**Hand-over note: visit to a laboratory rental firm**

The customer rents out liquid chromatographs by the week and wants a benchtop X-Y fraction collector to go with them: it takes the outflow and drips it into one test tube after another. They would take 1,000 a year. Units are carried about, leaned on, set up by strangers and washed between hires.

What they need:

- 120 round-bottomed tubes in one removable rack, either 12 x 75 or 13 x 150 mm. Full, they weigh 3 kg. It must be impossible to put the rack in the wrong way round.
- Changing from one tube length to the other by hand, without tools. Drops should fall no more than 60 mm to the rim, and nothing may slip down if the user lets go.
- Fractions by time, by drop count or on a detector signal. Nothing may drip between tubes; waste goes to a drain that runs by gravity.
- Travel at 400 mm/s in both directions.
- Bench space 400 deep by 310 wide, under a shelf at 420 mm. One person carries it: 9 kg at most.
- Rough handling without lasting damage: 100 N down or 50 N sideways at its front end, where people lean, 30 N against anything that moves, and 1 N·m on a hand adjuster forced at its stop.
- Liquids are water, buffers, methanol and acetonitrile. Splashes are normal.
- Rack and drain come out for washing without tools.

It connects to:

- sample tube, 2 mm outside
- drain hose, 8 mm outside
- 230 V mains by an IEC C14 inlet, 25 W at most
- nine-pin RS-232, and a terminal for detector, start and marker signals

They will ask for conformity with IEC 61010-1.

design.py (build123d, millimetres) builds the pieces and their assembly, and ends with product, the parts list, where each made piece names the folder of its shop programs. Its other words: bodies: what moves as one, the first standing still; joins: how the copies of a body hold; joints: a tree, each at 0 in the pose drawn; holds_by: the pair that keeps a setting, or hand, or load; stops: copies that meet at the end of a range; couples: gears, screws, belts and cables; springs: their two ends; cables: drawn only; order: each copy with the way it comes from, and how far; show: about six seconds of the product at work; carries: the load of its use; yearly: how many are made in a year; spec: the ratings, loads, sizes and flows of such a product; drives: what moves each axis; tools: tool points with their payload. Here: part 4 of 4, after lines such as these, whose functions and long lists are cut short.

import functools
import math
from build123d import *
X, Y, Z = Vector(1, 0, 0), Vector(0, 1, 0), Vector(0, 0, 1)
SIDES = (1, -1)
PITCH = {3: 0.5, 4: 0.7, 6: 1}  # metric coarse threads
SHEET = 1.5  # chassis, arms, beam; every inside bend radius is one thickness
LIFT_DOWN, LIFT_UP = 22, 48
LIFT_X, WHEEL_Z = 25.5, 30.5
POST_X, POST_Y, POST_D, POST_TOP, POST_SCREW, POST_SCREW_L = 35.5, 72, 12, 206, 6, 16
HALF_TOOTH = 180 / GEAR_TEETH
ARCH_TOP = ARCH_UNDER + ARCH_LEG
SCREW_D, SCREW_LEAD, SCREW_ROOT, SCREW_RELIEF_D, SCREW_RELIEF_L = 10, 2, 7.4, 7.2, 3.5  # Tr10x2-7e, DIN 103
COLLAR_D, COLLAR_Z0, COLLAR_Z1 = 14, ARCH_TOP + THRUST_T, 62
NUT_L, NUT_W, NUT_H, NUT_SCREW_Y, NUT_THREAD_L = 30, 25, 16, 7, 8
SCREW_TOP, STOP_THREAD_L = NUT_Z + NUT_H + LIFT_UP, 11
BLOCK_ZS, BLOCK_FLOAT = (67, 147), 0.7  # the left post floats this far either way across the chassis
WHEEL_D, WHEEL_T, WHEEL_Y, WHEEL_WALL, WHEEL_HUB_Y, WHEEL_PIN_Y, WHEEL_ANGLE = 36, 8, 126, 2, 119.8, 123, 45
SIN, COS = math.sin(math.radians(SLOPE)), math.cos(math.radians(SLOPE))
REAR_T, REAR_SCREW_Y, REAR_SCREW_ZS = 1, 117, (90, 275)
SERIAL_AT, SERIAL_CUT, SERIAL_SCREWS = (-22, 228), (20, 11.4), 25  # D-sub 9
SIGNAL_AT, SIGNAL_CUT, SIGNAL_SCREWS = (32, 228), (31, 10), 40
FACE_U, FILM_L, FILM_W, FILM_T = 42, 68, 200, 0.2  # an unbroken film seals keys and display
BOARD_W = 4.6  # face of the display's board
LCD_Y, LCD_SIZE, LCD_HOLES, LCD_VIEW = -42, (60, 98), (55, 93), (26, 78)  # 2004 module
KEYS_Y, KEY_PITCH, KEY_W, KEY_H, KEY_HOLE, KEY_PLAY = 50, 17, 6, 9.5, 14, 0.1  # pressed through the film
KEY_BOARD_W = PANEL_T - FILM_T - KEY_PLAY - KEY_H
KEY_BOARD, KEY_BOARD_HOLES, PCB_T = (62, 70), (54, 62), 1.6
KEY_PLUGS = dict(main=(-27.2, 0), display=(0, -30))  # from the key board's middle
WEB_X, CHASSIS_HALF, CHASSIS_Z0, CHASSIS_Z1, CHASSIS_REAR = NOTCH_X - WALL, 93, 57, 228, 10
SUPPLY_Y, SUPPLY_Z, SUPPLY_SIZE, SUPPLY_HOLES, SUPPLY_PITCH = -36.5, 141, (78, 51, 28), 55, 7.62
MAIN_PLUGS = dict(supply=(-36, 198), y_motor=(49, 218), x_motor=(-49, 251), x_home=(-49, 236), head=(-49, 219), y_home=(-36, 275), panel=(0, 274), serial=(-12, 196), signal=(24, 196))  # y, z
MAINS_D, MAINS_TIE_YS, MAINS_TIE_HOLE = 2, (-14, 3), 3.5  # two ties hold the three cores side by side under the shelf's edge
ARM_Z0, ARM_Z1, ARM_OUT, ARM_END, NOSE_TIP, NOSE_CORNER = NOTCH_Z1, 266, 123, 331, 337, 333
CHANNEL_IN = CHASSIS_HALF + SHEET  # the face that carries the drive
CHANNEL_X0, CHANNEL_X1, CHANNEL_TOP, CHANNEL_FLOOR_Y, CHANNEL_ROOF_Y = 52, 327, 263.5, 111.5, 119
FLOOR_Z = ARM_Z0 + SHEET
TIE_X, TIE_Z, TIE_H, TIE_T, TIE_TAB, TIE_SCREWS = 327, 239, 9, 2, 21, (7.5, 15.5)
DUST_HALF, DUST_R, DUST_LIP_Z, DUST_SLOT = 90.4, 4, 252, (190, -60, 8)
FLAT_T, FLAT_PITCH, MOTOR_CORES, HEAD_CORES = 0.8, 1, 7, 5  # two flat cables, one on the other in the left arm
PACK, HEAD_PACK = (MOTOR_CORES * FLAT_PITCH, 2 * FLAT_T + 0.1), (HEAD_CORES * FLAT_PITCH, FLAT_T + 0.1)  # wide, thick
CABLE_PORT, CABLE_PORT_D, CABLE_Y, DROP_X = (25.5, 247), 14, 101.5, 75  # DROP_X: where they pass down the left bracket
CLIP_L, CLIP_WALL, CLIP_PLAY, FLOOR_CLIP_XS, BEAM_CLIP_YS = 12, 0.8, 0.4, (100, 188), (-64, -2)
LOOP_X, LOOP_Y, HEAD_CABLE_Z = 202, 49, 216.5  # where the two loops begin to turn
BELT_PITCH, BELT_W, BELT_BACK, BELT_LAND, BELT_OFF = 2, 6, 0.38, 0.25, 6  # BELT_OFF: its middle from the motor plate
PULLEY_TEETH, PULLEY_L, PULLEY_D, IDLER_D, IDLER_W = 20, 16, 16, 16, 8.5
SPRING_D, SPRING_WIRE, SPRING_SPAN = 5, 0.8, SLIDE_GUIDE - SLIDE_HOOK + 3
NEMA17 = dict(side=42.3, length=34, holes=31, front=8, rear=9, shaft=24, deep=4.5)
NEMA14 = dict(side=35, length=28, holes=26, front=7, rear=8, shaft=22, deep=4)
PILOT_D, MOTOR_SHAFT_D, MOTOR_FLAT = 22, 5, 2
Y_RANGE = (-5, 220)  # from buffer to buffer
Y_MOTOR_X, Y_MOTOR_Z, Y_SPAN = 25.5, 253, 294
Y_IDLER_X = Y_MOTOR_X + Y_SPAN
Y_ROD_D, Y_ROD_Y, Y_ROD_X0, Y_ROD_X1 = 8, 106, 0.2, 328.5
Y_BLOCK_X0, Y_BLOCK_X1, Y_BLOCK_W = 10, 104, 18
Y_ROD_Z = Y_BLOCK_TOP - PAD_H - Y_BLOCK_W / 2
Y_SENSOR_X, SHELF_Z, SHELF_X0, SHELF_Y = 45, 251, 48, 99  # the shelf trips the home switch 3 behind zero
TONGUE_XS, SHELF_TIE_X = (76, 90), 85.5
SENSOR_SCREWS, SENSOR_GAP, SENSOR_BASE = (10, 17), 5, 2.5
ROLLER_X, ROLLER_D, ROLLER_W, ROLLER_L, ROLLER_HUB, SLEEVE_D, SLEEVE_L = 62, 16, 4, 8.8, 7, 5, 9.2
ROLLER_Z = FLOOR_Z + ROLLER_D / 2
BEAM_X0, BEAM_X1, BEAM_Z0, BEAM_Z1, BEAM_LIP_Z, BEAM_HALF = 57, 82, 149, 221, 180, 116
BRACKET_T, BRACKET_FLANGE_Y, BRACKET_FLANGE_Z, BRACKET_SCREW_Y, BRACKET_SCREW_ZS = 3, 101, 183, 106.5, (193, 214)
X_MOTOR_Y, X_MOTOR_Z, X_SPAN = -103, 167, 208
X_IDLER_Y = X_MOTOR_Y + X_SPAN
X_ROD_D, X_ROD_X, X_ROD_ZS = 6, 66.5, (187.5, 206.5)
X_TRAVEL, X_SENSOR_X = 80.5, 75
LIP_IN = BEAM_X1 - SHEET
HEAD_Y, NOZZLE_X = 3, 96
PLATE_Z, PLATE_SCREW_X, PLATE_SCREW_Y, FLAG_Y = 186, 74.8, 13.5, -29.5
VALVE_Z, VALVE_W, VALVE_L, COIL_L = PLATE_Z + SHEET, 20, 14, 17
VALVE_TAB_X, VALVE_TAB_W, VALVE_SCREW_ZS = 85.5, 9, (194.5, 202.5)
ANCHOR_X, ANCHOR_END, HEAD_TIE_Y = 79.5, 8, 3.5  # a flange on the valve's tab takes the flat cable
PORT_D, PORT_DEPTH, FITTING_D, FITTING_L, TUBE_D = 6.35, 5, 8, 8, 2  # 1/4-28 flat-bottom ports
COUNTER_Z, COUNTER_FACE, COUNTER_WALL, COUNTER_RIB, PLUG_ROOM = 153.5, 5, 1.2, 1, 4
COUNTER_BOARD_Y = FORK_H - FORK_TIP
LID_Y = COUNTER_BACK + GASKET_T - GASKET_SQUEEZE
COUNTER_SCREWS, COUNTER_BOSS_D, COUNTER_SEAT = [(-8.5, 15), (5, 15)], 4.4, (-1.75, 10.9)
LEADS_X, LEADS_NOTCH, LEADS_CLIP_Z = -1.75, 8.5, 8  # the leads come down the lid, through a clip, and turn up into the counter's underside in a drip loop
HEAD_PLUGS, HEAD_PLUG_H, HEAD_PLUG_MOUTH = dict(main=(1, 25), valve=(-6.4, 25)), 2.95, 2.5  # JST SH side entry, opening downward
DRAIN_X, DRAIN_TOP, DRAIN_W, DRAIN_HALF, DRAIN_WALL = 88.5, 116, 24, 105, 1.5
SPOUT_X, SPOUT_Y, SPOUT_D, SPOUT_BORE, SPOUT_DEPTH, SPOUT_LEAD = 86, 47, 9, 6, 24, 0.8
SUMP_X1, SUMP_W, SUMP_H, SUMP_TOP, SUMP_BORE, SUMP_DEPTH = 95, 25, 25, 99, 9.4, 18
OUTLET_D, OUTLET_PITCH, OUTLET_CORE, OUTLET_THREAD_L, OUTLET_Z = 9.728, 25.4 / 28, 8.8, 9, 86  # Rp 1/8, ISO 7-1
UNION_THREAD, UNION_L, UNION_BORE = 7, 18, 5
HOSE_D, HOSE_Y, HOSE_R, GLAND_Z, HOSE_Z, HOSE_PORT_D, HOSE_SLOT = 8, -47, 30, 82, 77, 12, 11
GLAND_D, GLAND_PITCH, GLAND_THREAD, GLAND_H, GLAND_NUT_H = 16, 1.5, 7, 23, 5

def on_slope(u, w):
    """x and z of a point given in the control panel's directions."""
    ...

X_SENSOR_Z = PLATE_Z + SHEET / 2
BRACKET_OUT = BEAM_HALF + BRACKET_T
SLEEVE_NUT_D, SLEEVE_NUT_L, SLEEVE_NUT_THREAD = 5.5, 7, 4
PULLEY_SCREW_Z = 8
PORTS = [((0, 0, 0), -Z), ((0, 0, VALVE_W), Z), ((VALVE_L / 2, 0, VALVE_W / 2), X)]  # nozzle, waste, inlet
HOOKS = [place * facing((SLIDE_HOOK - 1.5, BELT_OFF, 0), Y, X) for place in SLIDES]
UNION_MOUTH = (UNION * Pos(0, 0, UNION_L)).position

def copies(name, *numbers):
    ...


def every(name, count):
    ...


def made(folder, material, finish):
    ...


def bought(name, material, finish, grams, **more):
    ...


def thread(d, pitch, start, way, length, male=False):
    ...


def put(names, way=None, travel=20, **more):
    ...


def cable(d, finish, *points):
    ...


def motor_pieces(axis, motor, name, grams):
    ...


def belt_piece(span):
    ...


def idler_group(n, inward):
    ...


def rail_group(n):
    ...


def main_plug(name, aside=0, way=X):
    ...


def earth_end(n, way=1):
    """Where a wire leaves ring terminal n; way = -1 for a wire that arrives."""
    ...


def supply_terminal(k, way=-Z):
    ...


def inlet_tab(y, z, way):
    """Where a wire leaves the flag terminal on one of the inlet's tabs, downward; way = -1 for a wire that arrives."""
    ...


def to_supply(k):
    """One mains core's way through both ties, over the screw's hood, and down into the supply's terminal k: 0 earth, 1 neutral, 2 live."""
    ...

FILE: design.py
def drip_loop(name, aside, lane):
    """A lead's way down the counter's lid, round its lower edge and up into a plug of the head board. Lanes count from the middle of the clip."""
    (x, z), out, turn = HEAD_PLUGS[name], NOZZLE_X + LEADS_X + lane * FLAT_PITCH, COUNTER_Z + 0.5
    return [("head", (out, LEADS_Y, PLATE_Z), -Z), ("head", (out, LEADS_Y, turn), -Z), ("head", (out, (LEADS_Y + PLUG_Y) / 2, turn - (LEADS_Y - PLUG_Y) / 2), -Y), ("head", (out, PLUG_Y, turn), Z),
            ("head", (out, PLUG_Y, COUNTER_Z + COUNTER_SCREWS[0][1] + 0.5), Z), ("head", (NOZZLE_X + x + aside, PLUG_Y, COUNTER_Z + z - HEAD_PLUG_MOUTH), Z)]


def on_panel(u, y, w, *way):
    x, z = on_slope(u, w)
    return "tower", (x, y, z), *[PANEL_UP * s for s in way]


def rolling_loop(plug, core, layer):
    """One core's way from the main board through the left arm to the carriage. Cores count from the cable's middle; layer is 1 for the loop's outer cable, -1 for its inner one."""
    a, b, pack = core * FLAT_PITCH, layer * FLAT_T / 2, PACK[1] / 2
    y, low, high, wall = a - CABLE_Y, FLOOR_Z + CLIP_WALL + pack - b, SHELF_Z - BRACKET_T / 2 - pack + b, CLIP_WALL + pack - b - BEAM_HALF
    (port_x, port_z), turn, r = CABLE_PORT, BEAM_X1 - DROP_X, (high - low) / 2
    return [main_plug(plug, a, -X), ("tower", (port_x - 2 + a, -64, (MAIN_PLUGS[plug][1] + port_z) / 2 - b)), ("tower", (port_x + a, -CHANNEL_IN - 1.5, port_z - 1.5 - b), -Y), ("tower", (35 + a / 2, y - 1, low + 9)),
            ("tower", (CHANNEL_X0 + 2, y, low), X), ("tower", (LOOP_X, y, low), X), ("tower", (LOOP_X + r, y, low + r), Z), ("tower", (LOOP_X, y, high), -X),
            ("carriage", (TONGUE_XS[1], y, high), -X), ("carriage", (BEAM_X1, y, high), -X), ("carriage", (DROP_X - a, -CABLE_Y - turn, high), -Y),
            ("carriage", (DROP_X - a, wall, high - 6), -Z), ("carriage", (DROP_X - a, wall, ARM_Z0 - 5), -Z)]


def motor_strand(core):
    a = core * FLAT_PITCH
    return cable(FLAT_T, "grey plastic", *rolling_loop("x_motor", core, 1), ("carriage", (88 - a, -111, 205)),
                 ("carriage", (BEAM_X1 + NEMA14["length"] - 4, X_MOTOR_Y - a, X_MOTOR_Z + NEMA14["side"] / 2), -Z))


def home_strand(core):
    return cable(FLAT_T, "grey plastic", *rolling_loop("x_home", core, 1), ("carriage", (X_SENSOR_X + (2 - core) * FLAT_PITCH, SENSOR_BASE / 2 - BEAM_HALF, X_SENSOR_Z + SENSOR_SCREWS[1] + 3.5), -Z))


def head_strand(core):
    """On from the first loop, along the beam, and round a second loop to the head board."""
    a, half = core * FLAT_PITCH, HEAD_PACK[1] / 2
    rear, fore, z, x = BEAM_X0 + SHEET + CLIP_WALL + half, ANCHOR_X + half, HEAD_CABLE_Z + a, NOZZLE_X + LEADS_X + FLAT_PITCH + a
    return cable(FLAT_T, "grey plastic", *rolling_loop("head", core, -1), ("carriage", (DROP_X - a, -109, 214), Y), ("carriage", (68 - a / 2, -92, 215.5 + a / 2)), ("carriage", (rear, BEAM_CLIP_YS[0] - CLIP_L / 2, z), Y),
                 ("carriage", (rear, LOOP_Y, z), Y), ("carriage", ((rear + fore) / 2, LOOP_Y + (fore - rear) / 2, z), X), ("carriage", (fore, LOOP_Y, z), -Y),
                 ("head", (fore, HEAD_Y + ANCHOR_END, z), -Y), ("head", (fore, HEAD_Y - 3, z), -Y), ("head", (fore + 4, HEAD_Y - 7, z), X), ("head", (fore + 8, HEAD_Y - 3, z), Y),
                 ("head", (fore + 8, HEAD_Y + 10, z), Y), ("head", (91 + a / 3, LEADS_Y - 2.5, z - 1)), ("head", (x, LEADS_Y, 205), -Z), *drip_loop("main", a, core + 1))


def valve_lead(finish, a):
    return cable(0.9, finish, ("head", (NOZZLE_X - 9 + a, HEAD_Y + VALVE_W / 2, VALVE_Z + 12), Y), ("head", (NOZZLE_X - 6.5 + a, LEADS_Y - 3, VALVE_Z + 8.5)), *drip_loop("valve", a, a - 2.5))


BEIGE, BEIGE_PAINT, PALE, STAINLESS, ZINC = "#c4bfa6 plastic", "#c4bfa6 paint", "#d5d8d4 plastic", "stainless steel", "zinc steel"
GALVANISED, SS304, SS303, ALUMINIUM, ACETAL = "galvanised steel DX51D", "stainless steel 304", "stainless steel 303", "aluminium 6061-T6", "acetal (POM)"
LCD, VALVE = "backlit LCD module with header, 20 x 4 characters, 98 x 60, 5 V", "solenoid valve, three-way, PTFE, 24 V 2.5 W, 1/4-28 ports"
IDLER = "toothed idler GT2, 20 teeth, 6 mm belt, bore 3, flanges 16, with ball bearings"
PORT_PITCH, INLET_TABS, PLUG_Y = 25.4 / 28, 32, HEAD_Y + COUNTER_BOARD_Y + PCB_T + HEAD_PLUG_H / 2
LEADS_Y = HEAD_Y + LID_Y + SHEET + CLIP_WALL + PACK[1] / 2
SCREWS = {"ISO4762 M3x5": ["Rear"], "ISO4762 M4x12": ["Rail"], "ISO4762 M4x16": ["Gear block"], "ISO4762 M4x25": ["Rack post"], "ISO7380 M4x6": ["Root"], "ISO7380 M4x8": ["Block", "Nut", "Y rod"], "ISO7380 M4x10": ["Stop", "Bed"],
          "ISO7380 M3x4": ["Supply"], "ISO7380 M3x5": ["Cover", "Motor", "Valve", "Tie", "Bracket"], "ISO7380 M3x6": ["Housing", "Main board", "Socket", "X switch"],
          "ISO7380 M3x8": ["Y clamp", "Y switch", "X rod", "Plate", "Beam"], "ISO7380 M3x10": ["X clamp"], "ISO7380 M3x14": ["Roller"], "ISO10642 M3x10": ["Hanger", "Corner"],
          "ISO4026 M3x5": ["Set"], "ISO4026 M6x16": ["Post"], "TAPPING 2.2x6.5": ["Display", "Counter"], "TAPPING 2.9x9.5": ["Panel"], "TAPPING 2.9x13": ["Sump"]}
NUTS = {"ISO4032 M3": ["Socket", "Idler", "Bridge", "Switch", "Guard"], "ISO4032 M4": ["Earth"], "CLINCH M4": ["Root"], "CLINCH M3": ["Housing", "Rear", "Cover", "Tie"]}
STUDS = {"STUD M3x10": ["Spring", "Slide"], "STUD M3x15": ["Idler"], "STUD M3x6": ["Lock", "Bridge", "Guard"], "STUD M4x12": ["Earth"]}
SPLASHED, A2 = ("Rail", "Rack post", "Valve", "Plate", "X clamp", "Counter"), {"material": SS304, "finish": STAINLESS}  # the screws under the rack and on the head
PLATED = ("Rear", "Beam")  # their heads show
PANEL_UP, PIN_WAY = Vector(SIN, 0, COS), X.rotate(Axis.Y, -WHEEL_ANGLE)

TENSIONER = ("Idler slide", "Idler race", "Idler stud", "Idler nut", "Lock stud", "Lock nut", "Tension spring", "Spring stud", "Slide stud")
HEAD = ["Slider-1", "Nozzle plate-1", *every("Plate screw", 2), "Valve coil-1", "Valve body-1", *every("Valve screw", 2), *every("Fitting", 3), "Nozzle-1", "Drop counter-1", "Head board-1",
        "Drop sensor-1", *every("Counter screw", 2), "Belt clamp-2", *every("X clamp screw", 2), "Head tie-1", "Counter gasket-1", "Cable clip-4"]
CARRIAGE = ["Y block-1", *every("Y bush", 2), *every("Hanger screw", 3), "Belt clamp-1", *every("Y clamp screw", 2), "Carriage beam-1", "Right end bracket-1", "Left end bracket-1",
            "Corner block-1", *every("Corner screw", 4), *every("Beam screw", 6), "Corner buffer-1", "Home buffer-1",
            *every("Bracket screw", 2), "Right end cover-1", "Left end cover-1", "Roller sleeve-1", "Roller screw-1", *every("X rod", 2), *every("X rod screw", 4), "X buffer-1",
            "X motor-1", "X stator-1", *copies("Motor screw", 5, 6, 7, 8), *[f"{name}-2" for name in TENSIONER],
            "X belt-1", "Home switch-2", *every("X switch screw", 2), "Cable clip-3", "Shelf tie-1", *every("Beam clip", 2), *every("Magnet", 4)]
TOWER = ["Chassis-1", "Bush block-1", *every("Lift bush", 2), *every("Guide block", 2), *every("Block screw", 6), "Lift nut-1", *every("Nut screw", 2), *every("Root nut", 8), *every("Root screw", 8),
         *every("Root pin", 4), *every("Standoff", 4), "Main board-1", *every("Main board screw", 4), "Power supply-1", *every("Supply screw", 2), "Earth stud-1", *every("Earth terminal", 3), *every("Earth nut", 2),
         *every("Earth washer", 2), "Housing-1", *every("Housing screw", 4), "Drain trough-1", "Hose union-1", "Hose gland-1", "Gland nut-1", "Hose grommet-1", "Rear panel-1", *every("Rear screw", 4),
         "Mains inlet-1", "Serial socket-1", "Signal terminal-1", *every("Socket screw", 4), *every("Socket nut", 4), "Control panel-1", "Panel film-1", "Display window-1", "Display board-1", "Display glass-1",
         "Key board-1", *every("Key", 9), *every("Display screw", 8), *every("Panel screw", 2), "Right arm channel-1", "Left arm channel-1", "Cable grommet-1", "Tie-1", *every("Tie screw", 4),
         *every("Arm cover", 2), *every("Arm nose", 2), *every("Cover screw", 4), "Dust cover-1", "Y motor-1", "Y stator-1", *every("Motor screw", 4), *[f"{name}-1" for name in TENSIONER],
         "Y belt-1", "Home switch-1", *every("Y switch screw", 2), "Y rod-1", "Y rod screw-1", "Y buffer-1",
         *every("Cable clip", 2), "Cable tray-1", *every("Housing nut", 4), *every("Rear nut", 4), *every("Cover nut", 4), *every("Tie nut", 4), *every("Switch nut", 2),
         "Bridge-1", *every("Bridge stud", 4), *every("Bridge pin", 4), *every("Bridge nut", 4), *every("Supply washer", 2), *every("Cover stop", 2),
         *every("Block dowel", 2), "Mains guard-1", *every("Guard stud", 2), *every("Guard nut", 2), *every("Mains tie", 2), "Drain sump-1", "Drain seal-1", *every("Sump screw", 2)]

product = {
    "name": "X-Y fraction collector",
    "yearly": 1000,
    "pieces": {
        "Base rail": made("base_rail", SS304, STAINLESS),
        "Rail core": made("rail_core", ALUMINIUM, "aluminium"),
        "Cross member": made("cross_member", "steel DC01", "black paint"),
        "Pedestal": made("pedestal", "steel DC01", "black paint"),
        "Lift bed": made("lift_bed", ALUMINIUM, "aluminium"),
        "Post": made("post", SS303, STAINLESS),
        "Gear block": made("gear_block", ALUMINIUM, "aluminium"),
        "Lift screw": {**made("lift_screw", SS303, STAINLESS), "threads": [thread(SCREW_D, SCREW_LEAD, (0, 0, SCREW_TOP - WHEEL_Z), -Z, SCREW_TOP - COLLAR_Z1 - SCREW_RELIEF_L, True)]},
        "Cross shaft": made("cross_shaft", SS303, STAINLESS),
        "Mitre gear": made("mitre_gear", "zinc", "zinc"),
        "Handwheel": made("handwheel", "PA6-GF30", PALE),
        "Lift nut": {**made("lift_nut", "brass C360", "brass"), "threads": [thread(SCREW_D, SCREW_LEAD, (0, 0, NUT_H), -Z, NUT_H)]},
        "Bush block": made("bush_block", ALUMINIUM, "aluminium"),
        "Guide block": made("guide_block", "brass C360", "brass"),
        "Chassis": made("chassis", GALVANISED, ZINC),
        "Mains guard": made("mains_guard", "ABS V0", "grey plastic"),
        "Housing": made("housing", "PP V0", BEIGE),
        "Control panel": made("control_panel", "ABS V0", BEIGE),
        "Panel film": made("panel_film", "PET", "clear"),  # its legends and ground colour are printed on its back, and are left off
        "Display window": made("display_window", "acrylic", "clear"),
        "Rear panel": made("rear_panel", GALVANISED, ZINC),
        "Right arm channel": made("right_arm_channel", GALVANISED, ZINC),
        "Left arm channel": made("left_arm_channel", GALVANISED, ZINC),
        "Tie": made("tie", GALVANISED, ZINC),
        "Bridge": made("bridge", GALVANISED, ZINC),
        "Cable tray": made("cable_tray", "ABS", "grey plastic"),
        "Arm cover": made("arm_cover", "PA6-GF30", BEIGE),
        "Arm nose": made("arm_nose", "PA6-GF30", BEIGE),
        "Dust cover": made("dust_cover", "PP", "clear"),
        "Y rod": made("y_rod", "hardened shaft steel", "steel"),
        "X rod": made("x_rod", SS303, STAINLESS),
        "Y block": made("y_block", ALUMINIUM, "aluminium"),
        "Y buffer": made("y_buffer", "rubber NBR", "black rubber"),
        "X buffer": made("x_buffer", "rubber NBR", "black rubber"),
        "Belt clamp": made("belt_clamp", "PA6-GF30", "black plastic"),
        "Idler slide": made("idler_slide", GALVANISED, ZINC),
        "Roller": made("roller", ACETAL, "white plastic"),
        "Roller sleeve": made("roller_sleeve", SS303, STAINLESS),
        "Carriage beam": made("carriage_beam", "aluminium 5052-H32", BEIGE_PAINT),
        "Right end bracket": made("right_end_bracket", "structural steel S355", ZINC),
        "Corner block": made("corner_block", ALUMINIUM, "aluminium"),
        "Left end bracket": made("left_end_bracket", "structural steel S355", ZINC),
        "Right end cover": made("right_end_cover", "PA6-GF30", BEIGE),
        "Left end cover": made("left_end_cover", "PA6-GF30", BEIGE),
        "Slider": made("slider", ACETAL, "black plastic"),
        "Nozzle plate": made("nozzle_plate", SS304, STAINLESS),
        "Drop counter": made("drop_counter", "PC", "black plastic"),
        "Counter gasket": made("counter_gasket", "foam", "black rubber"),
        "Main board": made("main_board", "FR4", "green plastic"),
        "Key board": made("key_board", "FR4", "green plastic"),
        "Head board": made("head_board", "FR4", "green plastic"),
        "Rack tub": made("rack_tub", "PP", PALE),
        "Rack lid": made("rack_lid", "PP", PALE),
        "Tube holder": made("tube_holder", "PP", PALE),
        "Drain trough": made("drain_trough", "PP", PALE),
        "Drain sump": {**made("drain_sump", "PP", "white plastic"), "threads": [thread(OUTLET_D, OUTLET_PITCH, (0, -SUMP_W / 2, OUTLET_Z - SUMP_TOP), Y, OUTLET_THREAD_L)]},

        **{f"{name} {kind}": {"bought": size, **(A2 if name in SPLASHED else {"finish": ZINC} if name in PLATED and kind == "screw" else {})}
           for kind, sizes in (("screw", SCREWS), ("nut", NUTS), ("stud", STUDS)) for size, names in sizes.items() for name in names},
        "Foot": {"bought": "FOOT 20x4"},
        "Home buffer": {"bought": "FOOT 8x2"},
        "Corner buffer": {"bought": "FOOT 10x3.5"},
        "Cover stop": {"bought": "FOOT 4x2"},
        "Magnet": {"bought": "MAGNET 8x2"},
        "Rail dowel": {"bought": "ISO2338 4x16"},
        "Block dowel": {"bought": "ISO2338 4x10"},
        "Drain seal": {"bought": "ORING 8.5x2", "material": "rubber EPDM"},
        "Shaft clip": {"bought": "DIN6799 4"},
        "Post circlip": bought("shaft circlip DIN 471 12 x 1, groove 11.5 x 1.1", "spring steel", "blackened steel", 0.5),
        "Root pin": bought("self-clinching pilot pin 4 x 6, flush head", "steel C45", ZINC, 0.6),
        "Bridge pin": bought("self-clinching pilot pin 3 x 6, flush head", "steel C45", ZINC, 0.35),
        "Supply washer": {"bought": "ISO7089 M3"},
        "Earth washer": bought("toothed lock washer DIN 6797 A, 4.3 x 8 x 0.5", "spring steel", ZINC, 0.12),
        "Lock nut": bought("sleeve nut M3, 5.5 x 7, 2.5 hexagon socket", SS303, STAINLESS, 1, threads=[thread(3, PITCH[3], (0, 0, 0), Z, SLEEVE_NUT_THREAD)]),
        "Standoff": {"bought": "STANDOFF M3x10"},
        "Stop washer": bought("mudguard washer 4.3 x 15 x 1", SS304, STAINLESS, 1.3),
        "Rack post": bought("spacer sleeve 4.3 x 8 x 15", SS304, STAINLESS, 4.2),
        "Spring pin": bought("slotted spring pin ISO 8752 2 x 12", "spring steel", "blackened steel", 0.2),
        "Rail plug": bought("ribbed tube plug 20 x 15, wall 1.5, domed", "LDPE", "#b4b6b0 plastic", 2.5),
        "Cable grommet": bought("rubber grommet for a 14 mm hole, 14 x 10, 1.5 mm panel", "rubber", "black rubber", 1.06, flexible=True),
        "Hose grommet": bought("rubber grommet for a 12 mm hole, 12 x 8, 1 mm panel", "rubber", "black rubber", 0.85, flexible=True),
        "Hose union": bought("straight hose fitting R1/8 with union nut, for 8 x 6 hose, polypropylene", "PP", "white plastic", 2, threads=[thread(OUTLET_D, OUTLET_PITCH, (0, 0, 0), -Z, UNION_THREAD, True)]),
        "Hose gland": bought("nylon gland M16 x 1.5 with dome nut, grips 4.5 to 10", "PA6", "grey plastic", 5.4, threads=[thread(GLAND_D, GLAND_PITCH, (0, 0, 0), -Z, GLAND_THREAD, True)]),
        "Gland nut": bought("locknut M16 x 1.5, nylon", "PA6", "grey plastic", 1.3, threads=[thread(GLAND_D, GLAND_PITCH, (0, 0, 0), Z, GLAND_NUT_H)]),
        "Cable clip": bought("self-adhesive flat cable clip, opening 7.4 x 1.7", "PA6", "white plastic", 0.2),
        "Beam clip": bought("self-adhesive flat cable clip, opening 5.4 x 0.9", "PA6", "white plastic", 0.15),
        **{name: bought("cable tie 2.5 x 100, nylon, 80 N", "PA6", "white plastic", 0.2, flexible=True) for name in ("Shelf tie", "Head tie", "Mains tie")},
        "Gear bush": bought("flanged sintered bush 6 x 10 x 10, flange 14 x 2", "sintered bronze", "bronze", 4.4),
        "Wheel bush": bought("flanged plain bush 6 x 8 x 4, flange 12, plastic", ACETAL, "black plastic", 0.2),
        "Lift bush": bought("wrapped composite bush 12 x 14 x 15", "mild steel S235", "tin", 4.6),
        "Y bush": bought("linear ball bush 8 x 15 x 24, standard, 274 N", "bearing steel 100Cr6", "steel", 16),
        **motor_pieces("Y", NEMA17, "NEMA stepper motor 17, 42 x 34, D shaft 5, 0.26 N m", (53, 163, 4)),
        **motor_pieces("X", NEMA14, "NEMA stepper motor 14, 35 x 28, D shaft 5, 0.12 N m", (32, 94, 4)),
        "Pulley": bought("GT2 belt pulley with one set screw, 20 teeth, bore 5", ALUMINIUM, "aluminium", 6, threads=[thread(3, PITCH[3], (PULLEY_D / 2, 0, PULLEY_SCREW_Z), -X, (PULLEY_D - MOTOR_SHAFT_D) / 2)]),
        "Idler": bought(IDLER, ALUMINIUM, "aluminium", 3),
        "Idler race": bought(IDLER, "bearing steel 100Cr6", "steel", 1),
        "Y belt": belt_piece(Y_SPAN),
        "X belt": belt_piece(X_SPAN),
        "Tension spring": bought("tension spring 0.8 x 5, 14 coils, loops, free length 21.5, 3.4 N/mm", "stainless spring steel 301", STAINLESS, 0.9),
        "Home switch": bought("slotted optical switch, 5 gap, 5 V, with leads", "PC", "black plastic", 1.5),
        "Drop sensor": bought("slotted optical switch, 10 gap, 5 V, logic output, through-hole", "PC", "black plastic", 1),
        "Valve coil": bought(VALVE, "mild steel S235", "black paint", 38, threads=[thread(3, PITCH[3], (VALVE_TAB_X - NOZZLE_X, -VALVE_W / 2, z - VALVE_Z), Y, 4.5) for z in VALVE_SCREW_ZS]),
        "Valve body": bought(VALVE, "PTFE", "white plastic", 11, threads=[thread(PORT_D, PORT_PITCH, point, -way, PORT_DEPTH) for point, way in PORTS]),
        "Fitting": bought("flangeless nut 1/4-28 with ferrule, for 2 mm tube", "PP", "white plastic", 0.5, threads=[thread(PORT_D, PORT_PITCH, (0, 0, 0), -Z, PORT_DEPTH, True)]),
        "Nozzle": bought("PTFE tube 2 x 1, 17 long", "PTFE", "white plastic", 0.1),
        "Power supply": bought("enclosed power supply 24 V 25 W, 1.1 A, 78 x 51 x 28", "aluminium 5052-H32", "aluminium", 170,
                               threads=[thread(3, PITCH[3], (s * SUPPLY_HOLES / 2, 0, 0), Z, 3.5) for s in SIDES]),
        "Mains inlet": bought("IEC appliance inlet with switch and fuse, C14, 10 A, snap-in, 1 mm", "PA6", "black plastic", 28),  # its drawer holds a T1A fuse, 5 x 20
        "Serial socket": bought("D-sub socket, 9 pins, solder cups", "steel DC01", "nickel", 6),
        "Signal terminal": bought("feed-through terminal header, 8 poles, 3.5 pitch, flanged", "PA6", "green plastic", 5),
        "Earth terminal": bought("ring terminal M4, 1.5 mm2", "copper", "tin", 0.7),
        "Display board": bought(LCD, "FR4", "green plastic", 25),
        "Display glass": bought(LCD, "glass", "#56663c plastic", 50),
        "Key": bought("tact switch 6 x 6, 9.5 high, 1.6 N, 50 mA", "PA6", "black plastic", 0.34),
    },
    "bodies": {
        "base": ["Pedestal-1"],
        "wheel": ["Handwheel-1", "Cross shaft-1", "Mitre gear-2", "Spring pin-2", "Spring pin-3", "Shaft clip-1"],
        "screw": ["Lift screw-1", "Mitre gear-1", "Spring pin-1", "Stop washer-1", "Stop screw-1"],
        "tower": TOWER,
        "carriage": CARRIAGE,
        "head": HEAD,
        "y rotor": ["Y motor shaft-1", "Pulley-1", "Set screw-1"],
        "x rotor": ["X motor shaft-1", "Pulley-2", "Set screw-2"],
        "y idler": ["Idler-1"],
        "x idler": ["Idler-2"],
        "roller": ["Roller-1"],
    },
    "joins": [
        *[[f"{name}-{n}", f"Base rail-{2 - n % 2}", how] for name, how in (("Rail plug", "press"), ("Foot", "glue")) for n in (1, 2, 3, 4)],
        *[[f"Rail dowel-{n}", f"Rail core-{(n + 1) // 2}", "press"] for n in (1, 2, 3, 4)],
        *[[f"Post circlip-{n}", f"Post-{n}", "snap"] for n in (1, 2)], ["Shaft clip-1", "Cross shaft-1", "snap"],
        *[[name, "Gear block-1", "press"] for name in every("Gear bush", 2)],
        ["Wheel bush-1", "Pedestal-1", "press"],
        *[[f"Spring pin-{n}", name, "press"] for n, names in enumerate((("Lift screw-1", "Mitre gear-1"), ("Cross shaft-1", "Mitre gear-2"), ("Cross shaft-1", "Handwheel-1")), 1) for name in names],
        *[[name, "Bush block-1", "press"] for name in (*every("Lift bush", 2), *every("Block dowel", 2))],
        *[[name, "Chassis-1", "press"] for name in (*every("Root nut", 8), *every("Root pin", 4), *every("Standoff", 4), "Earth stud-1", *every("Guard stud", 2), *every("Housing nut", 4), *copies("Rear nut", 1, 3))],
        *[[name, "Right arm channel-1", "press"] for name in ("Spring stud-1", "Lock stud-1", "Rear nut-2", *every("Cover nut", 2), *every("Tie nut", 2), *every("Bridge stud", 2), *every("Bridge pin", 2))],
        *[[name, "Left arm channel-1", "press"] for name in ("Rear nut-4", *copies("Cover nut", 3, 4), *copies("Tie nut", 3, 4), *copies("Bridge stud", 3, 4), *copies("Bridge pin", 3, 4))],
        *[[name, "Carriage beam-1", "press"] for name in ("Spring stud-2", "Lock stud-2")],
        *[[f"{name} stud-{n}", f"Idler slide-{n}", "press"] for name in ("Idler", "Slide") for n in (1, 2)],
        ["Earth stud-2", "Pedestal-1", "press"],
        ["Mains inlet-1", "Rear panel-1", "snap"],
        *[[name, "Control panel-1", "glue"] for name in ("Panel film-1", "Display window-1")],
        ["Drop sensor-1", "Head board-1", "solder"], ["Head board-1", "Drop counter-1", "glue"],
        *[[name, "Key board-1", "solder"] for name in every("Key", 9)],
        *[[f"Arm nose-{n}", f"Arm cover-{n}", "glue"] for n in (1, 2)],
        *[[f"Cover stop-{n}", f"Arm cover-{n}", "glue"] for n in (1, 2)],
        *[["Dust cover-1", name, "rests"] for name in every("Arm cover", 2)],
        ["Drain trough-1", "Housing-1", "snap"],
        *[["Rack tub-1", name, "rests"] for name in every("Cross member", 2)],
        ["Tube holder-1", "Rack tub-1", "rests"], ["Rack lid-1", "Rack tub-1", "rests"],
        ["Y buffer-1", "Y rod-1", "glue"], ["X buffer-1", "X rod-2", "glue"], ["Corner buffer-1", "Corner block-1", "glue"],
        ["Home buffer-1", "Carriage beam-1", "glue"],
        *[[name, "Y block-1", "glue"] for name in every("Y bush", 2)],  # retaining compound, cured with the rod through both
        *[[f"Magnet-{n}", f"{hand} end {piece}-1", how] for n, hand in enumerate(("Right", "Right", "Left", "Left"), 1) for piece, how in (("cover", "glue"), ("bracket", "magnet"))],
        *[[name, "Left arm channel-1", "glue"] for name in (*every("Cable clip", 2), "Cable tray-1")], ["Cable clip-3", "Left end bracket-1", "glue"],
        *[[name, "Carriage beam-1", "glue"] for name in every("Beam clip", 2)], ["Cable clip-4", "Nozzle plate-1", "glue"],
        ["Shelf tie-1", "Left end bracket-1", "tie"], ["Head tie-1", "Nozzle plate-1", "tie"], *[[name, "Mains guard-1", "tie"] for name in every("Mains tie", 2)],
        ["Nozzle-1", "Fitting-1", "press"],  # a ferrule grips the tube as the fitting is screwed in
    ],
    "joints": [
        {"name": "handwheel", "type": "hinge", "on": "base", "moves": "wheel", "at": [LIFT_X, WHEEL_Y, WHEEL_Z], "axis": [0, 1, 0], "range": [-LIFT_DOWN * 360 / SCREW_LEAD, LIFT_UP * 360 / SCREW_LEAD]},
        {"name": "lift screw", "type": "hinge", "on": "base", "moves": "screw", "at": [LIFT_X, 0, ARCH_TOP], "axis": [0, 0, 1]},
        {"name": "lift", "type": "slide", "on": "base", "moves": "tower", "at": [POST_X, POST_Y, BLOCK_ZS[0]], "axis": [0, 0, 1], "range": [-LIFT_DOWN, LIFT_UP], "holds_by": ["Lift nut-1", "Lift screw-1"]},
        {"name": "carriage", "type": "slide", "on": "tower", "moves": "carriage", "at": [(Y_BLOCK_X0 + Y_BLOCK_X1) / 2, Y_ROD_Y, Y_ROD_Z], "axis": [1, 0, 0], "range": list(Y_RANGE)},
        {"name": "dropper", "type": "slide", "on": "carriage", "moves": "head", "at": [X_ROD_X, HEAD_Y, X_ROD_ZS[0]], "axis": [0, 1, 0], "range": [-X_TRAVEL - HEAD_Y, X_TRAVEL - HEAD_Y]},
        {"name": "y motor", "type": "hinge", "on": "tower", "moves": "y rotor", "at": [Y_MOTOR_X, CHASSIS_HALF, Y_MOTOR_Z], "axis": [0, 1, 0]},
        {"name": "x motor", "type": "hinge", "on": "carriage", "moves": "x rotor", "at": [BEAM_X1, X_MOTOR_Y, X_MOTOR_Z], "axis": [1, 0, 0]},
        {"name": "y idler", "type": "hinge", "on": "tower", "moves": "y idler", "at": [Y_IDLER_X, CHANNEL_IN + BELT_OFF, Y_MOTOR_Z], "axis": [0, 1, 0]},
        {"name": "x idler", "type": "hinge", "on": "carriage", "moves": "x idler", "at": [LIP_IN - BELT_OFF, X_IDLER_Y, X_MOTOR_Z], "axis": [1, 0, 0]},
        {"name": "roller", "type": "hinge", "on": "carriage", "moves": "roller", "at": [ROLLER_X, ROLLER_L - BEAM_HALF, ROLLER_Z], "axis": [0, 1, 0]},
    ],
    "stops": [
        {"joint": "lift", "at": -LIFT_DOWN, "between": ["Lift nut-1", "Lift screw-1"]},
        {"joint": "lift", "at": LIFT_UP, "between": ["Lift nut-1", "Stop washer-1"]},
        {"joint": "carriage", "at": Y_RANGE[0], "between": ["Housing-1", "Home buffer-1"]},
        {"joint": "carriage", "at": Y_RANGE[1], "between": ["Y bush-1", "Y buffer-1"]},
        {"joint": "dropper", "at": -X_TRAVEL - HEAD_Y, "between": ["Slider-1", "X buffer-1"]},
        {"joint": "dropper", "at": X_TRAVEL - HEAD_Y, "between": ["Slider-1", "Corner buffer-1"]},
    ],
    "couples": [
        {"follows": "lift screw", "drive": "handwheel", "ratio": -1, "between": ["Mitre gear-1", "Mitre gear-2"]},
        {"follows": "lift", "drive": "lift screw", "ratio": -SCREW_LEAD / 360, "between": ["Lift nut-1", "Lift screw-1"]},
        {"follows": "y motor", "drive": "carriage", "ratio": -360 / (PULLEY_TEETH * BELT_PITCH), "between": ["Pulley-1", "Belt clamp-1"], "belt": "Y belt-1"},
        {"follows": "x motor", "drive": "dropper", "ratio": 360 / (PULLEY_TEETH * BELT_PITCH), "between": ["Pulley-2", "Belt clamp-2"], "belt": "X belt-1"},
        {"follows": "y idler", "drive": "y motor", "between": ["Idler-1", "Pulley-1"], "belt": "Y belt-1"},
        {"follows": "x idler", "drive": "x motor", "between": ["Idler-2", "Pulley-2"], "belt": "X belt-1"},
        {"follows": "roller", "drive": "carriage", "between": ["Roller-1", "Left arm channel-1"], "friction": True},
    ],
    "springs": [{"copy": f"Tension spring-{n}", "from": [body, list(place.position)], "to": [body, list((place * Pos(SPRING_SPAN, 0, 0)).position)]}
                for n, body, place in zip((1, 2), ("tower", "carriage"), HOOKS)],
    "drives": [  # running: half the motor's holding torque; peak: 0.7 of it, as the driver microsteps
        {"joint": "carriage", "by": ["Y motor-1", "Y motor shaft-1"], "rated": 20, "peak": 28, "speed": 400},
        {"joint": "dropper", "by": ["X motor-1", "X motor shaft-1"], "rated": 9, "peak": 13, "speed": 400},
    ],
    "tools": [{"on": "Nozzle-1", "at": [NOZZLE_X, HEAD_Y, VALVE_Z - FITTING_L - 4], "payload_kg": 0.05}],
    # Supply rails
    #   mains, 100 to 240 V, 0.4 A at most: inlet, its fuse in the live core, its two-pole switch, and sleeved cores on flag terminals to the supply, tied under the guard's shelf
    #   earth: inlet to the chassis stud, and on to the supply and, by a slack lead across the lift, to the pedestal
    #   24 V, 1.1 A: supply to the main board; both stepper drivers (0.5 A together at their supply pins), the valve (0.1 A) and the 5 V module
    #   5 V, 0.5 A: step-down module on the main board; controller, display, home switches, drop sensor
    # Y motor: driver A1, 1.3 A peak a phase, four-core lead. X motor: driver A2, 1 A peak a phase, by the flat cables
    # Y and X home switches: controller inputs, by a three-core lead and by the flat cables
    # Valve: low-side transistor with a diode; drop sensor: logic output to a filtered input; the five-core flat cable takes them to the head board
    # Keys and display: ribbon to the key board; the end key switches both drivers off and interrupts the controller, and the mains switch cuts all
    # The flat cables, 1 pitch, have seven cores (X motor, X home switch) and five; their ends are slit and crimped into the plugs
    # The leads to the rear panel let it stand 60 off while they are plugged in; the earth lead has the most slack, so that it parts last
    # No slack is long enough to reach the lift screw below its nut, the gears or the cross shaft; above the nut the guard's hood covers the screw
    "cables": [
        cable(MAINS_D, "brown plastic", inlet_tab(4, 17.5, 1), ("tower", (29, 39, 158)), ("tower", (36, 38, 153)), ("tower", (42, 34, 162)), ("tower", (39, 26, 177)), ("tower", (28, 17, 185)), *to_supply(2)),
        cable(MAINS_D, "blue plastic", inlet_tab(-4, 17.5, 1), ("tower", (29, 31, 158)), ("tower", (36, 29, 153)), ("tower", (40, 25, 162)), ("tower", (35, 23, 175)), ("tower", (24, 17, 183)), *to_supply(1)),
        cable(MAINS_D, "green plastic", inlet_tab(0, -11.5, 1), ("tower", (28, 39, 126)), ("tower", (29, 51, 123)), ("tower", (31, 57, 136)), ("tower", (35, 57, 153)), ("tower", (40, 51, 164)),
              ("tower", (43, 42, 160)), ("tower", (43.5, 36.5, 148)), earth_end(1, -1)),
        cable(MAINS_D, "green plastic", earth_end(2), ("tower", (37, 14.5, 139)), ("tower", (27, 15, 158)), ("tower", (18, 15, 177)), *to_supply(0)),
        cable(MAINS_D, "green plastic", earth_end(3), ("tower", (36, 54, 93)), ("base", (29, 56, 69)), ("base", (21, 60, 55)), ("base", (13, 67, 61)), ("base", (10.5, 66, 78)), earth_end(4, -1)),
        cable(1.6, "black plastic", supply_terminal(-1, Z), ("tower", (26, -44.5, 189)), ("tower", (22, -39, 196)), main_plug("supply", 2.5)),
        cable(1.6, "red plastic", supply_terminal(-2, Z), ("tower", (26, -51, 189)), ("tower", (23, -45, 196)), main_plug("supply", -2.5)),
        cable(2.6, "black plastic", ("tower", (Y_MOTOR_X, CHASSIS_HALF - NEMA17["length"] + 4, Y_MOTOR_Z - NEMA17["side"] / 2), -Z), ("tower", (17, 56, 220)), main_plug("y_motor")),
        cable(2, "grey plastic", ("tower", (Y_SENSOR_X - 3, -CHANNEL_IN - 1.5, SHELF_Z), -X), ("tower", (32, -102, SHELF_Z + 2)), ("tower", (CABLE_PORT[0], -CHASSIS_HALF, CABLE_PORT[1] + 2), Y),
              ("tower", (18, -60, 268)), main_plug("y_home")),
        *map(motor_strand, (-3, -2, -1, 0)), *map(home_strand, (1, 2, 3)), *map(head_strand, (-2, -1, 0, 1, 2)),
        valve_lead("red plastic", 0.5), valve_lead("black plastic", -0.5),
        *[cable(0.9, "grey plastic", on_panel(FACE_U + KEY_PLUGS["main"][0], KEYS_Y + a, KEY_BOARD_W - PCB_T, -1), ("tower", (12, 30 + a, 296)), ("tower", (17, 4 + a, 280)), main_plug("panel", a)) for a in (4, -4)],
        *[cable(0.9, "grey plastic", on_panel(FACE_U + a, KEYS_Y + KEY_PLUGS["display"][1], KEY_BOARD_W - PCB_T, -1), on_panel(FACE_U - 12 + a, -15, -11), on_panel(FACE_U - 25, LCD_Y - 8 + a, -13),
                on_panel(FACE_U - 27.5, LCD_Y - 20 + a, BOARD_W - PCB_T - 8.5, 1)) for a in (4, -4)],
        cable(2.4, "grey plastic", ("tower", (8, *SERIAL_AT), X), ("tower", (18, -21, 240)), ("tower", (13, -14, 257)), ("tower", (7, -5, 245)), ("tower", (7, -4, 218)), ("tower", (14, -9, 200)), main_plug("serial")),
        cable(3, "grey plastic", ("tower", (8, *SIGNAL_AT), X), ("tower", (19, 31, 241)), ("tower", (14, 21, 258)), ("tower", (7, 10, 245)), ("tower", (7, 9, 218)), ("tower", (15, 19, 200)), main_plug("signal")),
        # PTFE sample and waste tubes, and the drain hose
        cable(TUBE_D, "white plastic", ("head", (NOZZLE_X + VALVE_L / 2 + FITTING_L, HEAD_Y, VALVE_Z + VALVE_W / 2), X), ("head", (127, -14, 201)), ("head", (133, -45, 224)), ("tower", (170, -50, 246)),
              ("tower", (225, 5, 240)), ("tower", (228, -45, 238)), ("tower", (DUST_SLOT[0], DUST_SLOT[1], ARM_Z1), Z)),
        cable(TUBE_D, "white plastic", ("head", (NOZZLE_X, HEAD_Y, VALVE_Z + VALVE_W + FITTING_L), Z), ("head", (103, 0, 233)), ("tower", (160, 10, 246)), ("tower", (235, 15, 246)),
              ("tower", (236, -55, 244)), ("tower", (DUST_SLOT[0], DUST_SLOT[1] - 8, ARM_Z1), Z)),
        cable(HOSE_D, "white plastic", ("tower", UNION_MOUTH, -Y), ("tower", (SPOUT_X, HOSE_Y + HOSE_R, (OUTLET_Z + GLAND_Z) / 2), -Y), ("tower", (SPOUT_X - HOSE_R, HOSE_Y, GLAND_Z), -X),
              ("tower", (WEB_X - SHEET - GLAND_H, HOSE_Y, GLAND_Z), -X), ("tower", (REAR_T + 2, HOSE_Y, HOSE_Z), -X), ("tower", (-2, HOSE_Y, HOSE_Z), -X)),
    ],
    # Set screws, the stop screw and the screws in metal on carriage and head get medium thread locker; gears, lift screw, left post and Y rod are greased
    # The X belt's clamp and both idlers' locks are fitted loose, and tightened when belt and spring are on; each is listed once
    # The chassis goes down the right post only. The guide blocks wait on the left post, are lifted to their holes and screwed tight on it; the nut is screwed tight last
    "order": [
        {"group": "gear train", "steps": [
            put("Gear block-1"), put("Gear bush-1", Z), put("Gear bush-2", -Y, 11), put("Mitre gear-1", X, 30), put("Lift screw-1", Z, 60), put("Spring pin-1", X.rotate(Axis.Z, HALF_TOOTH)), put("Mitre gear-2", -Z, 30),
            put("Cross shaft-1", Y, 130), put("Spring pin-2", -PIN_WAY, 30), put("Shaft clip-1", Z)]},
        {"group": "pedestal", "steps": [put("Pedestal-1"), put("Earth stud-2", -X), *[put(f"Earth {name}", X) for name in ("terminal-4", "washer-3", "nut-3")]]},
        *[{"group": f"post {n}", "steps": [put(f"Post-{n}"), put(f"Post circlip-{n}", -Z)]} for n in (1, 2)],
        put("Lift bed-1"), put("@pedestal", Z), put("@post 1", Z), put("@post 2", Z), put(every("Bed screw", 4), Z), put(every("Post screw", 2), X, 25),
        *[step for n in (1, 2) for step in (rail_group(n), put(f"@rail {n}", -Z))],
        put(every("Cross member", 2), Z), put(every("Rail screw", 8), Z), put(every("Rack post", 2), Z), put(every("Rack post screw", 2), Z), put(copies("Rail plug", 3, 4), X), put(every("Foot", 4), -Z),
        put("@gear train", path=[[0, -14.5, 0], [0, 0, 90]]), put(every("Gear block screw", 2), -Z), put("Wheel bush-1", Y),
        {"group": "bush block", "steps": [put("Bush block-1"), put("Lift bush-1", -Z), put("Lift bush-2", Z), put(every("Block dowel", 2), Y)]},
        {"group": "sump", "steps": [put("Drain sump-1"), put("Drain seal-1", Z), put("Hose union-1", -Y)]},
        {"group": "chassis", "steps": [
            put("Chassis-1"), put(every("Root nut", 4), -Y), put(copies("Root nut", 5, 6, 7, 8), Y), put(every("Root pin", 2), -Y), put(copies("Root pin", 3, 4), Y), put(every("Standoff", 4), X),
            put(["Earth stud-1", *every("Guard stud", 2)], X), put(every("Housing nut", 4), -X, 50), put(copies("Rear nut", 1, 3), X, 50), put("Hose gland-1", -X, 50), put("Gland nut-1", X),
            put("@bush block", path=[[0, -4, 0], [-50, 0, 0]]), put(every("Block screw", 2), Y), put("@sump", X), put(every("Sump screw", 2), -X, 50),
            put("Power supply-1", -X, 50), put(every("Supply washer", 2), X), put(every("Supply screw", 2), X), put("Mains guard-1", -X, 50), put(every("Guard nut", 2), -X, 50),
            *[put(f"Earth {name}", -X) for name in ("terminal-1", "washer-1", "nut-1", "terminal-2", "terminal-3", "washer-2", "nut-2")],
            put(every("Mains tie", 2), in_place="tied"), put("Main board-1", -X, 40), put(every("Main board screw", 4), -X)]},
        put("Lift nut-1", Z, 70), put("Stop washer-1", Z), put("Stop screw-1", Z), put("Guide block-1", Z, 155), put("Guide block-2", Z, 75),
        put("@chassis", path=[[0, 0, 200]]), put(copies("Block screw", 3, 4, 5, 6), -Y, 40), put(every("Nut screw", 2), X),
        {"group": "y motor", "steps": [put(["Y motor-1", "Y stator-1", "Y motor shaft-1"]), put("Pulley-1", Y), put("Set screw-1", Z)]},
        {"group": "y block", "steps": [put("Y block-1"), put("Y bush-1", X, 30), put("Y bush-2", -X, 30)]},

        {"group": "right arm", "steps": [
            put("Right arm channel-1"), put(["Spring stud-1", "Lock stud-1"], -Y), put([*every("Cover nut", 2), *every("Tie nut", 2)], Y, 30), put("Rear nut-2", X, 330),
            put([*every("Bridge stud", 2), *every("Bridge pin", 2)], path=[[0, 0, -7], [0, 30, 0]]),
            put("@y motor", -Y, 30), put(every("Motor screw", 4), Y), idler_group(1, Y), put("@idler 1", Y, 30), put("Lock nut-1", Y, 30),
            put("@y block", Y, 30), put("Y buffer-1", Y, 30), put("Y rod-1", -X, 340), put("Y rod screw-1", X), put("Y belt-1", in_place="threaded"),
            put("Belt clamp-1", path=[[0, 0, 1.5], [0, 30, 0]]), put(every("Y clamp screw", 2), path=[[0, 0, 8.5], [0, 30, 0]]), put("Tension spring-1", Y, 30)]},
        {"group": "left arm", "steps": [
            put("Left arm channel-1"), put([*copies("Cover nut", 3, 4), *copies("Tie nut", 3, 4)], -Y, 30), put("Rear nut-4", X, 330),
            put([*copies("Bridge stud", 3, 4), *copies("Bridge pin", 3, 4)], path=[[0, 0, -7], [0, -30, 0]]),
            put("Cable grommet-1", Y), put("Home switch-1", -Y), put(every("Y switch screw", 2), -Y), put(every("Switch nut", 2), Y), put([*every("Cable clip", 2), "Cable tray-1"], -Y, 30)]},
        put("@right arm", Y, 70), put("@left arm", -Y, 40), put(every("Root screw", 4), Y), put(copies("Root screw", 5, 6, 7, 8), -Y),
        put("Bridge-1", Z), put(every("Bridge nut", 4), Z),
        put("Housing-1", X, 345), put(every("Housing screw", 4), X), put("Drain trough-1", path=[[0, 0, 24], [40, 0, 0]]),
        {"group": "valve", "steps": [put(["Valve coil-1", "Valve body-1"]), put("Fitting-2", Z), put("Fitting-3", X)]},
        {"group": "sensor", "steps": [put("Head board-1"), put("Drop sensor-1", -Y)]}, {"group": "counter", "steps": [put("Drop counter-1"), put("@sensor", Y, 25), put("Counter gasket-1", Y)]},
        {"group": "head", "steps": [
            put("Slider-1"), put("Nozzle plate-1", X, 30), put(every("Plate screw", 2), Z), put("@valve", X, 40), put(every("Valve screw", 2), -Y), put("Fitting-1", -Z, 40), put("Nozzle-1", -Z, 40),
            put("@counter", -Z, 40), put(every("Counter screw", 2), Y), put("Cable clip-4", Y), put("Belt clamp-2", -Z), put(every("X clamp screw", 2), -Z), put("Head tie-1", in_place="tied")]},
        {"group": "x motor", "steps": [put(["X motor-1", "X stator-1", "X motor shaft-1"]), put("Pulley-2", -X), put("Set screw-2", Z)]},
        {"group": "left bracket", "steps": [
            put("Left end bracket-1"), put("Roller-1", Y), put("Roller sleeve-1", Y), put("Roller screw-1", Y), put("Home switch-2", Y), put(every("X switch screw", 2), Y), put("Cable clip-3", Y),
            put("Shelf tie-1", in_place="tied")]},
        *[{"group": f"end cover {n}", "steps": [put(f"{hand} end cover-1"), put(copies("Magnet", 2 * n - 1, 2 * n), way)]} for n, hand, way in ((1, "Right", -Y), (2, "Left", Y))],
        {"group": "carriage", "steps": [
            put("Carriage beam-1"), put("Home buffer-1", -X), put(["Spring stud-2", "Lock stud-2"], X), put(every("Beam clip", 2), X), put("@x motor", X, 30), put(copies("Motor screw", 5, 6, 7, 8), -X),
            idler_group(2, -X), put("@idler 2", path=[[-8.6, 0, 0], [0, 70, 0]]), put("Lock nut-2", -X, 10),
            put("@head", Z, 90), put("X belt-1", in_place="threaded"), put("Tension spring-2", path=[[-7.5, 0, 0], [0, 0, 70]]),
            {"group": "corner", "steps": [put("Corner block-1"), put("Corner buffer-1", -Y)]}, put("@corner", Y), put(every("Beam screw", 4), -X), put(copies("Beam screw", 5, 6), X),
            put(every("X rod", 2), Y, 240), put("X buffer-1", -Y, 25), put("Right end bracket-1", Y), put(every("Corner screw", 4), Y),
            put("@left bracket", -Y, 30), put(every("Bracket screw", 2), -X), put(every("X rod screw", 2), Y), put(copies("X rod screw", 3, 4), -Y),
            put("@end cover 1", Y), put("@end cover 2", -Y)]},
        put("@carriage", X, 300), put(every("Hanger screw", 3), Y),
        put("Tie-1", X, 30), put(every("Tie screw", 2), -Y), put(copies("Tie screw", 3, 4), Y),
        *[step for n in (1, 2) for step in ({"group": f"cover {n}", "steps": [put(f"Arm cover-{n}"), put(f"Arm nose-{n}", X), put(f"Cover stop-{n}", Z)]}, put(f"@cover {n}", X, 265))],
        put(every("Cover screw", 2), -Y), put(copies("Cover screw", 3, 4), Y),
        {"group": "keys", "steps": [put("Key board-1"), put(every("Key", 9), PANEL_UP)]},
        {"group": "panel", "steps": [
            put("Control panel-1"), put("Display window-1", PANEL_UP), put("Panel film-1", PANEL_UP),
            put(["Display board-1", "Display glass-1"], -PANEL_UP), put("@keys", -PANEL_UP), put(every("Display screw", 8), -PANEL_UP)]},
        put("@panel", PANEL_UP, 30), put(every("Panel screw", 2), -PANEL_UP, 12),
        {"group": "rear", "steps": [put("Rear panel-1"), put(["Mains inlet-1", "Serial socket-1", "Signal terminal-1", "Hose grommet-1"], -X, 40), put(every("Socket screw", 4), -X), put(every("Socket nut", 4), X)]},
        put("@rear", -X, 40), put(every("Rear screw", 4), -X), put("Handwheel-1", Y), put("Spring pin-3", -PIN_WAY, 30),
        put("Dust cover-1", Z), put("Rack tub-1", path=[[0, 0, 6], [240, 0, 0]]), put("Tube holder-1", Z, 70), put("Rack lid-1", Z, 10),
    ],
    "show": [{"move": {"carriage": 50, "dropper": -80}, "seconds": 1}, {"move": {"dropper": 75}, "seconds": 1.5}, {"move": {"carriage": 215}, "seconds": 1}, {"move": {"carriage": 0, "dropper": 0}, "seconds": 1},
             {"move": {"handwheel": 1800}, "seconds": 1.5}],
    "carries": [{"on": ["Tube holder-1"], "newtons": 30}],  # 120 tubes, 13 x 150, full
    "spec": {
        "size": [340, None, 332], "grams": 7000, "volts": 230, "watts": 25,
        "mates": [["Right arm channel-1", "NEMA 17"]],
        "flows": [  # from the valve's inlet to the nozzle, and from the trough to its hose
            {"of": "water", "bar": 0, "in": [NOZZLE_X + VALVE_L / 2 + FITTING_L - 1, HEAD_Y, VALVE_Z + VALVE_W / 2], "out": [NOZZLE_X, HEAD_Y, VALVE_Z - FITTING_L - 3], "bore": 0.8},
            {"of": "water", "bar": 0, "in": [NOZZLE_X, HEAD_Y, DRAIN_TOP - 5], "out": list(UNION_MOUTH + Y), "bore": 3}],
        "work": [{"drive": "handwheel", "by": "finger", "out": "lift", "travel": LIFT_DOWN + LIFT_UP, "newtons": 45}],
        "loads": [  # a hand that leans on an arm, knocks it aside, pushes the carriage at its free end, or forces the wheel at a stop
            {"on": "Right arm channel-1", "newtons": 100, "way": [0, 0, -1], "at": [CHANNEL_X1 - 5, CHANNEL_IN, CHANNEL_TOP]},
            {"on": "Left arm channel-1", "newtons": 50, "way": [0, 1, 0], "at": [CHANNEL_X1 - 5, -CHANNEL_IN, TIE_Z]},
            {"on": "Left end bracket-1", "newtons": 30, "way": [-1, 0, 0], "at": [BEAM_X1, -BRACKET_OUT, X_ROD_ZS[1]]},
            {"joint": "handwheel", "newton_metres": 1}],
    },
}
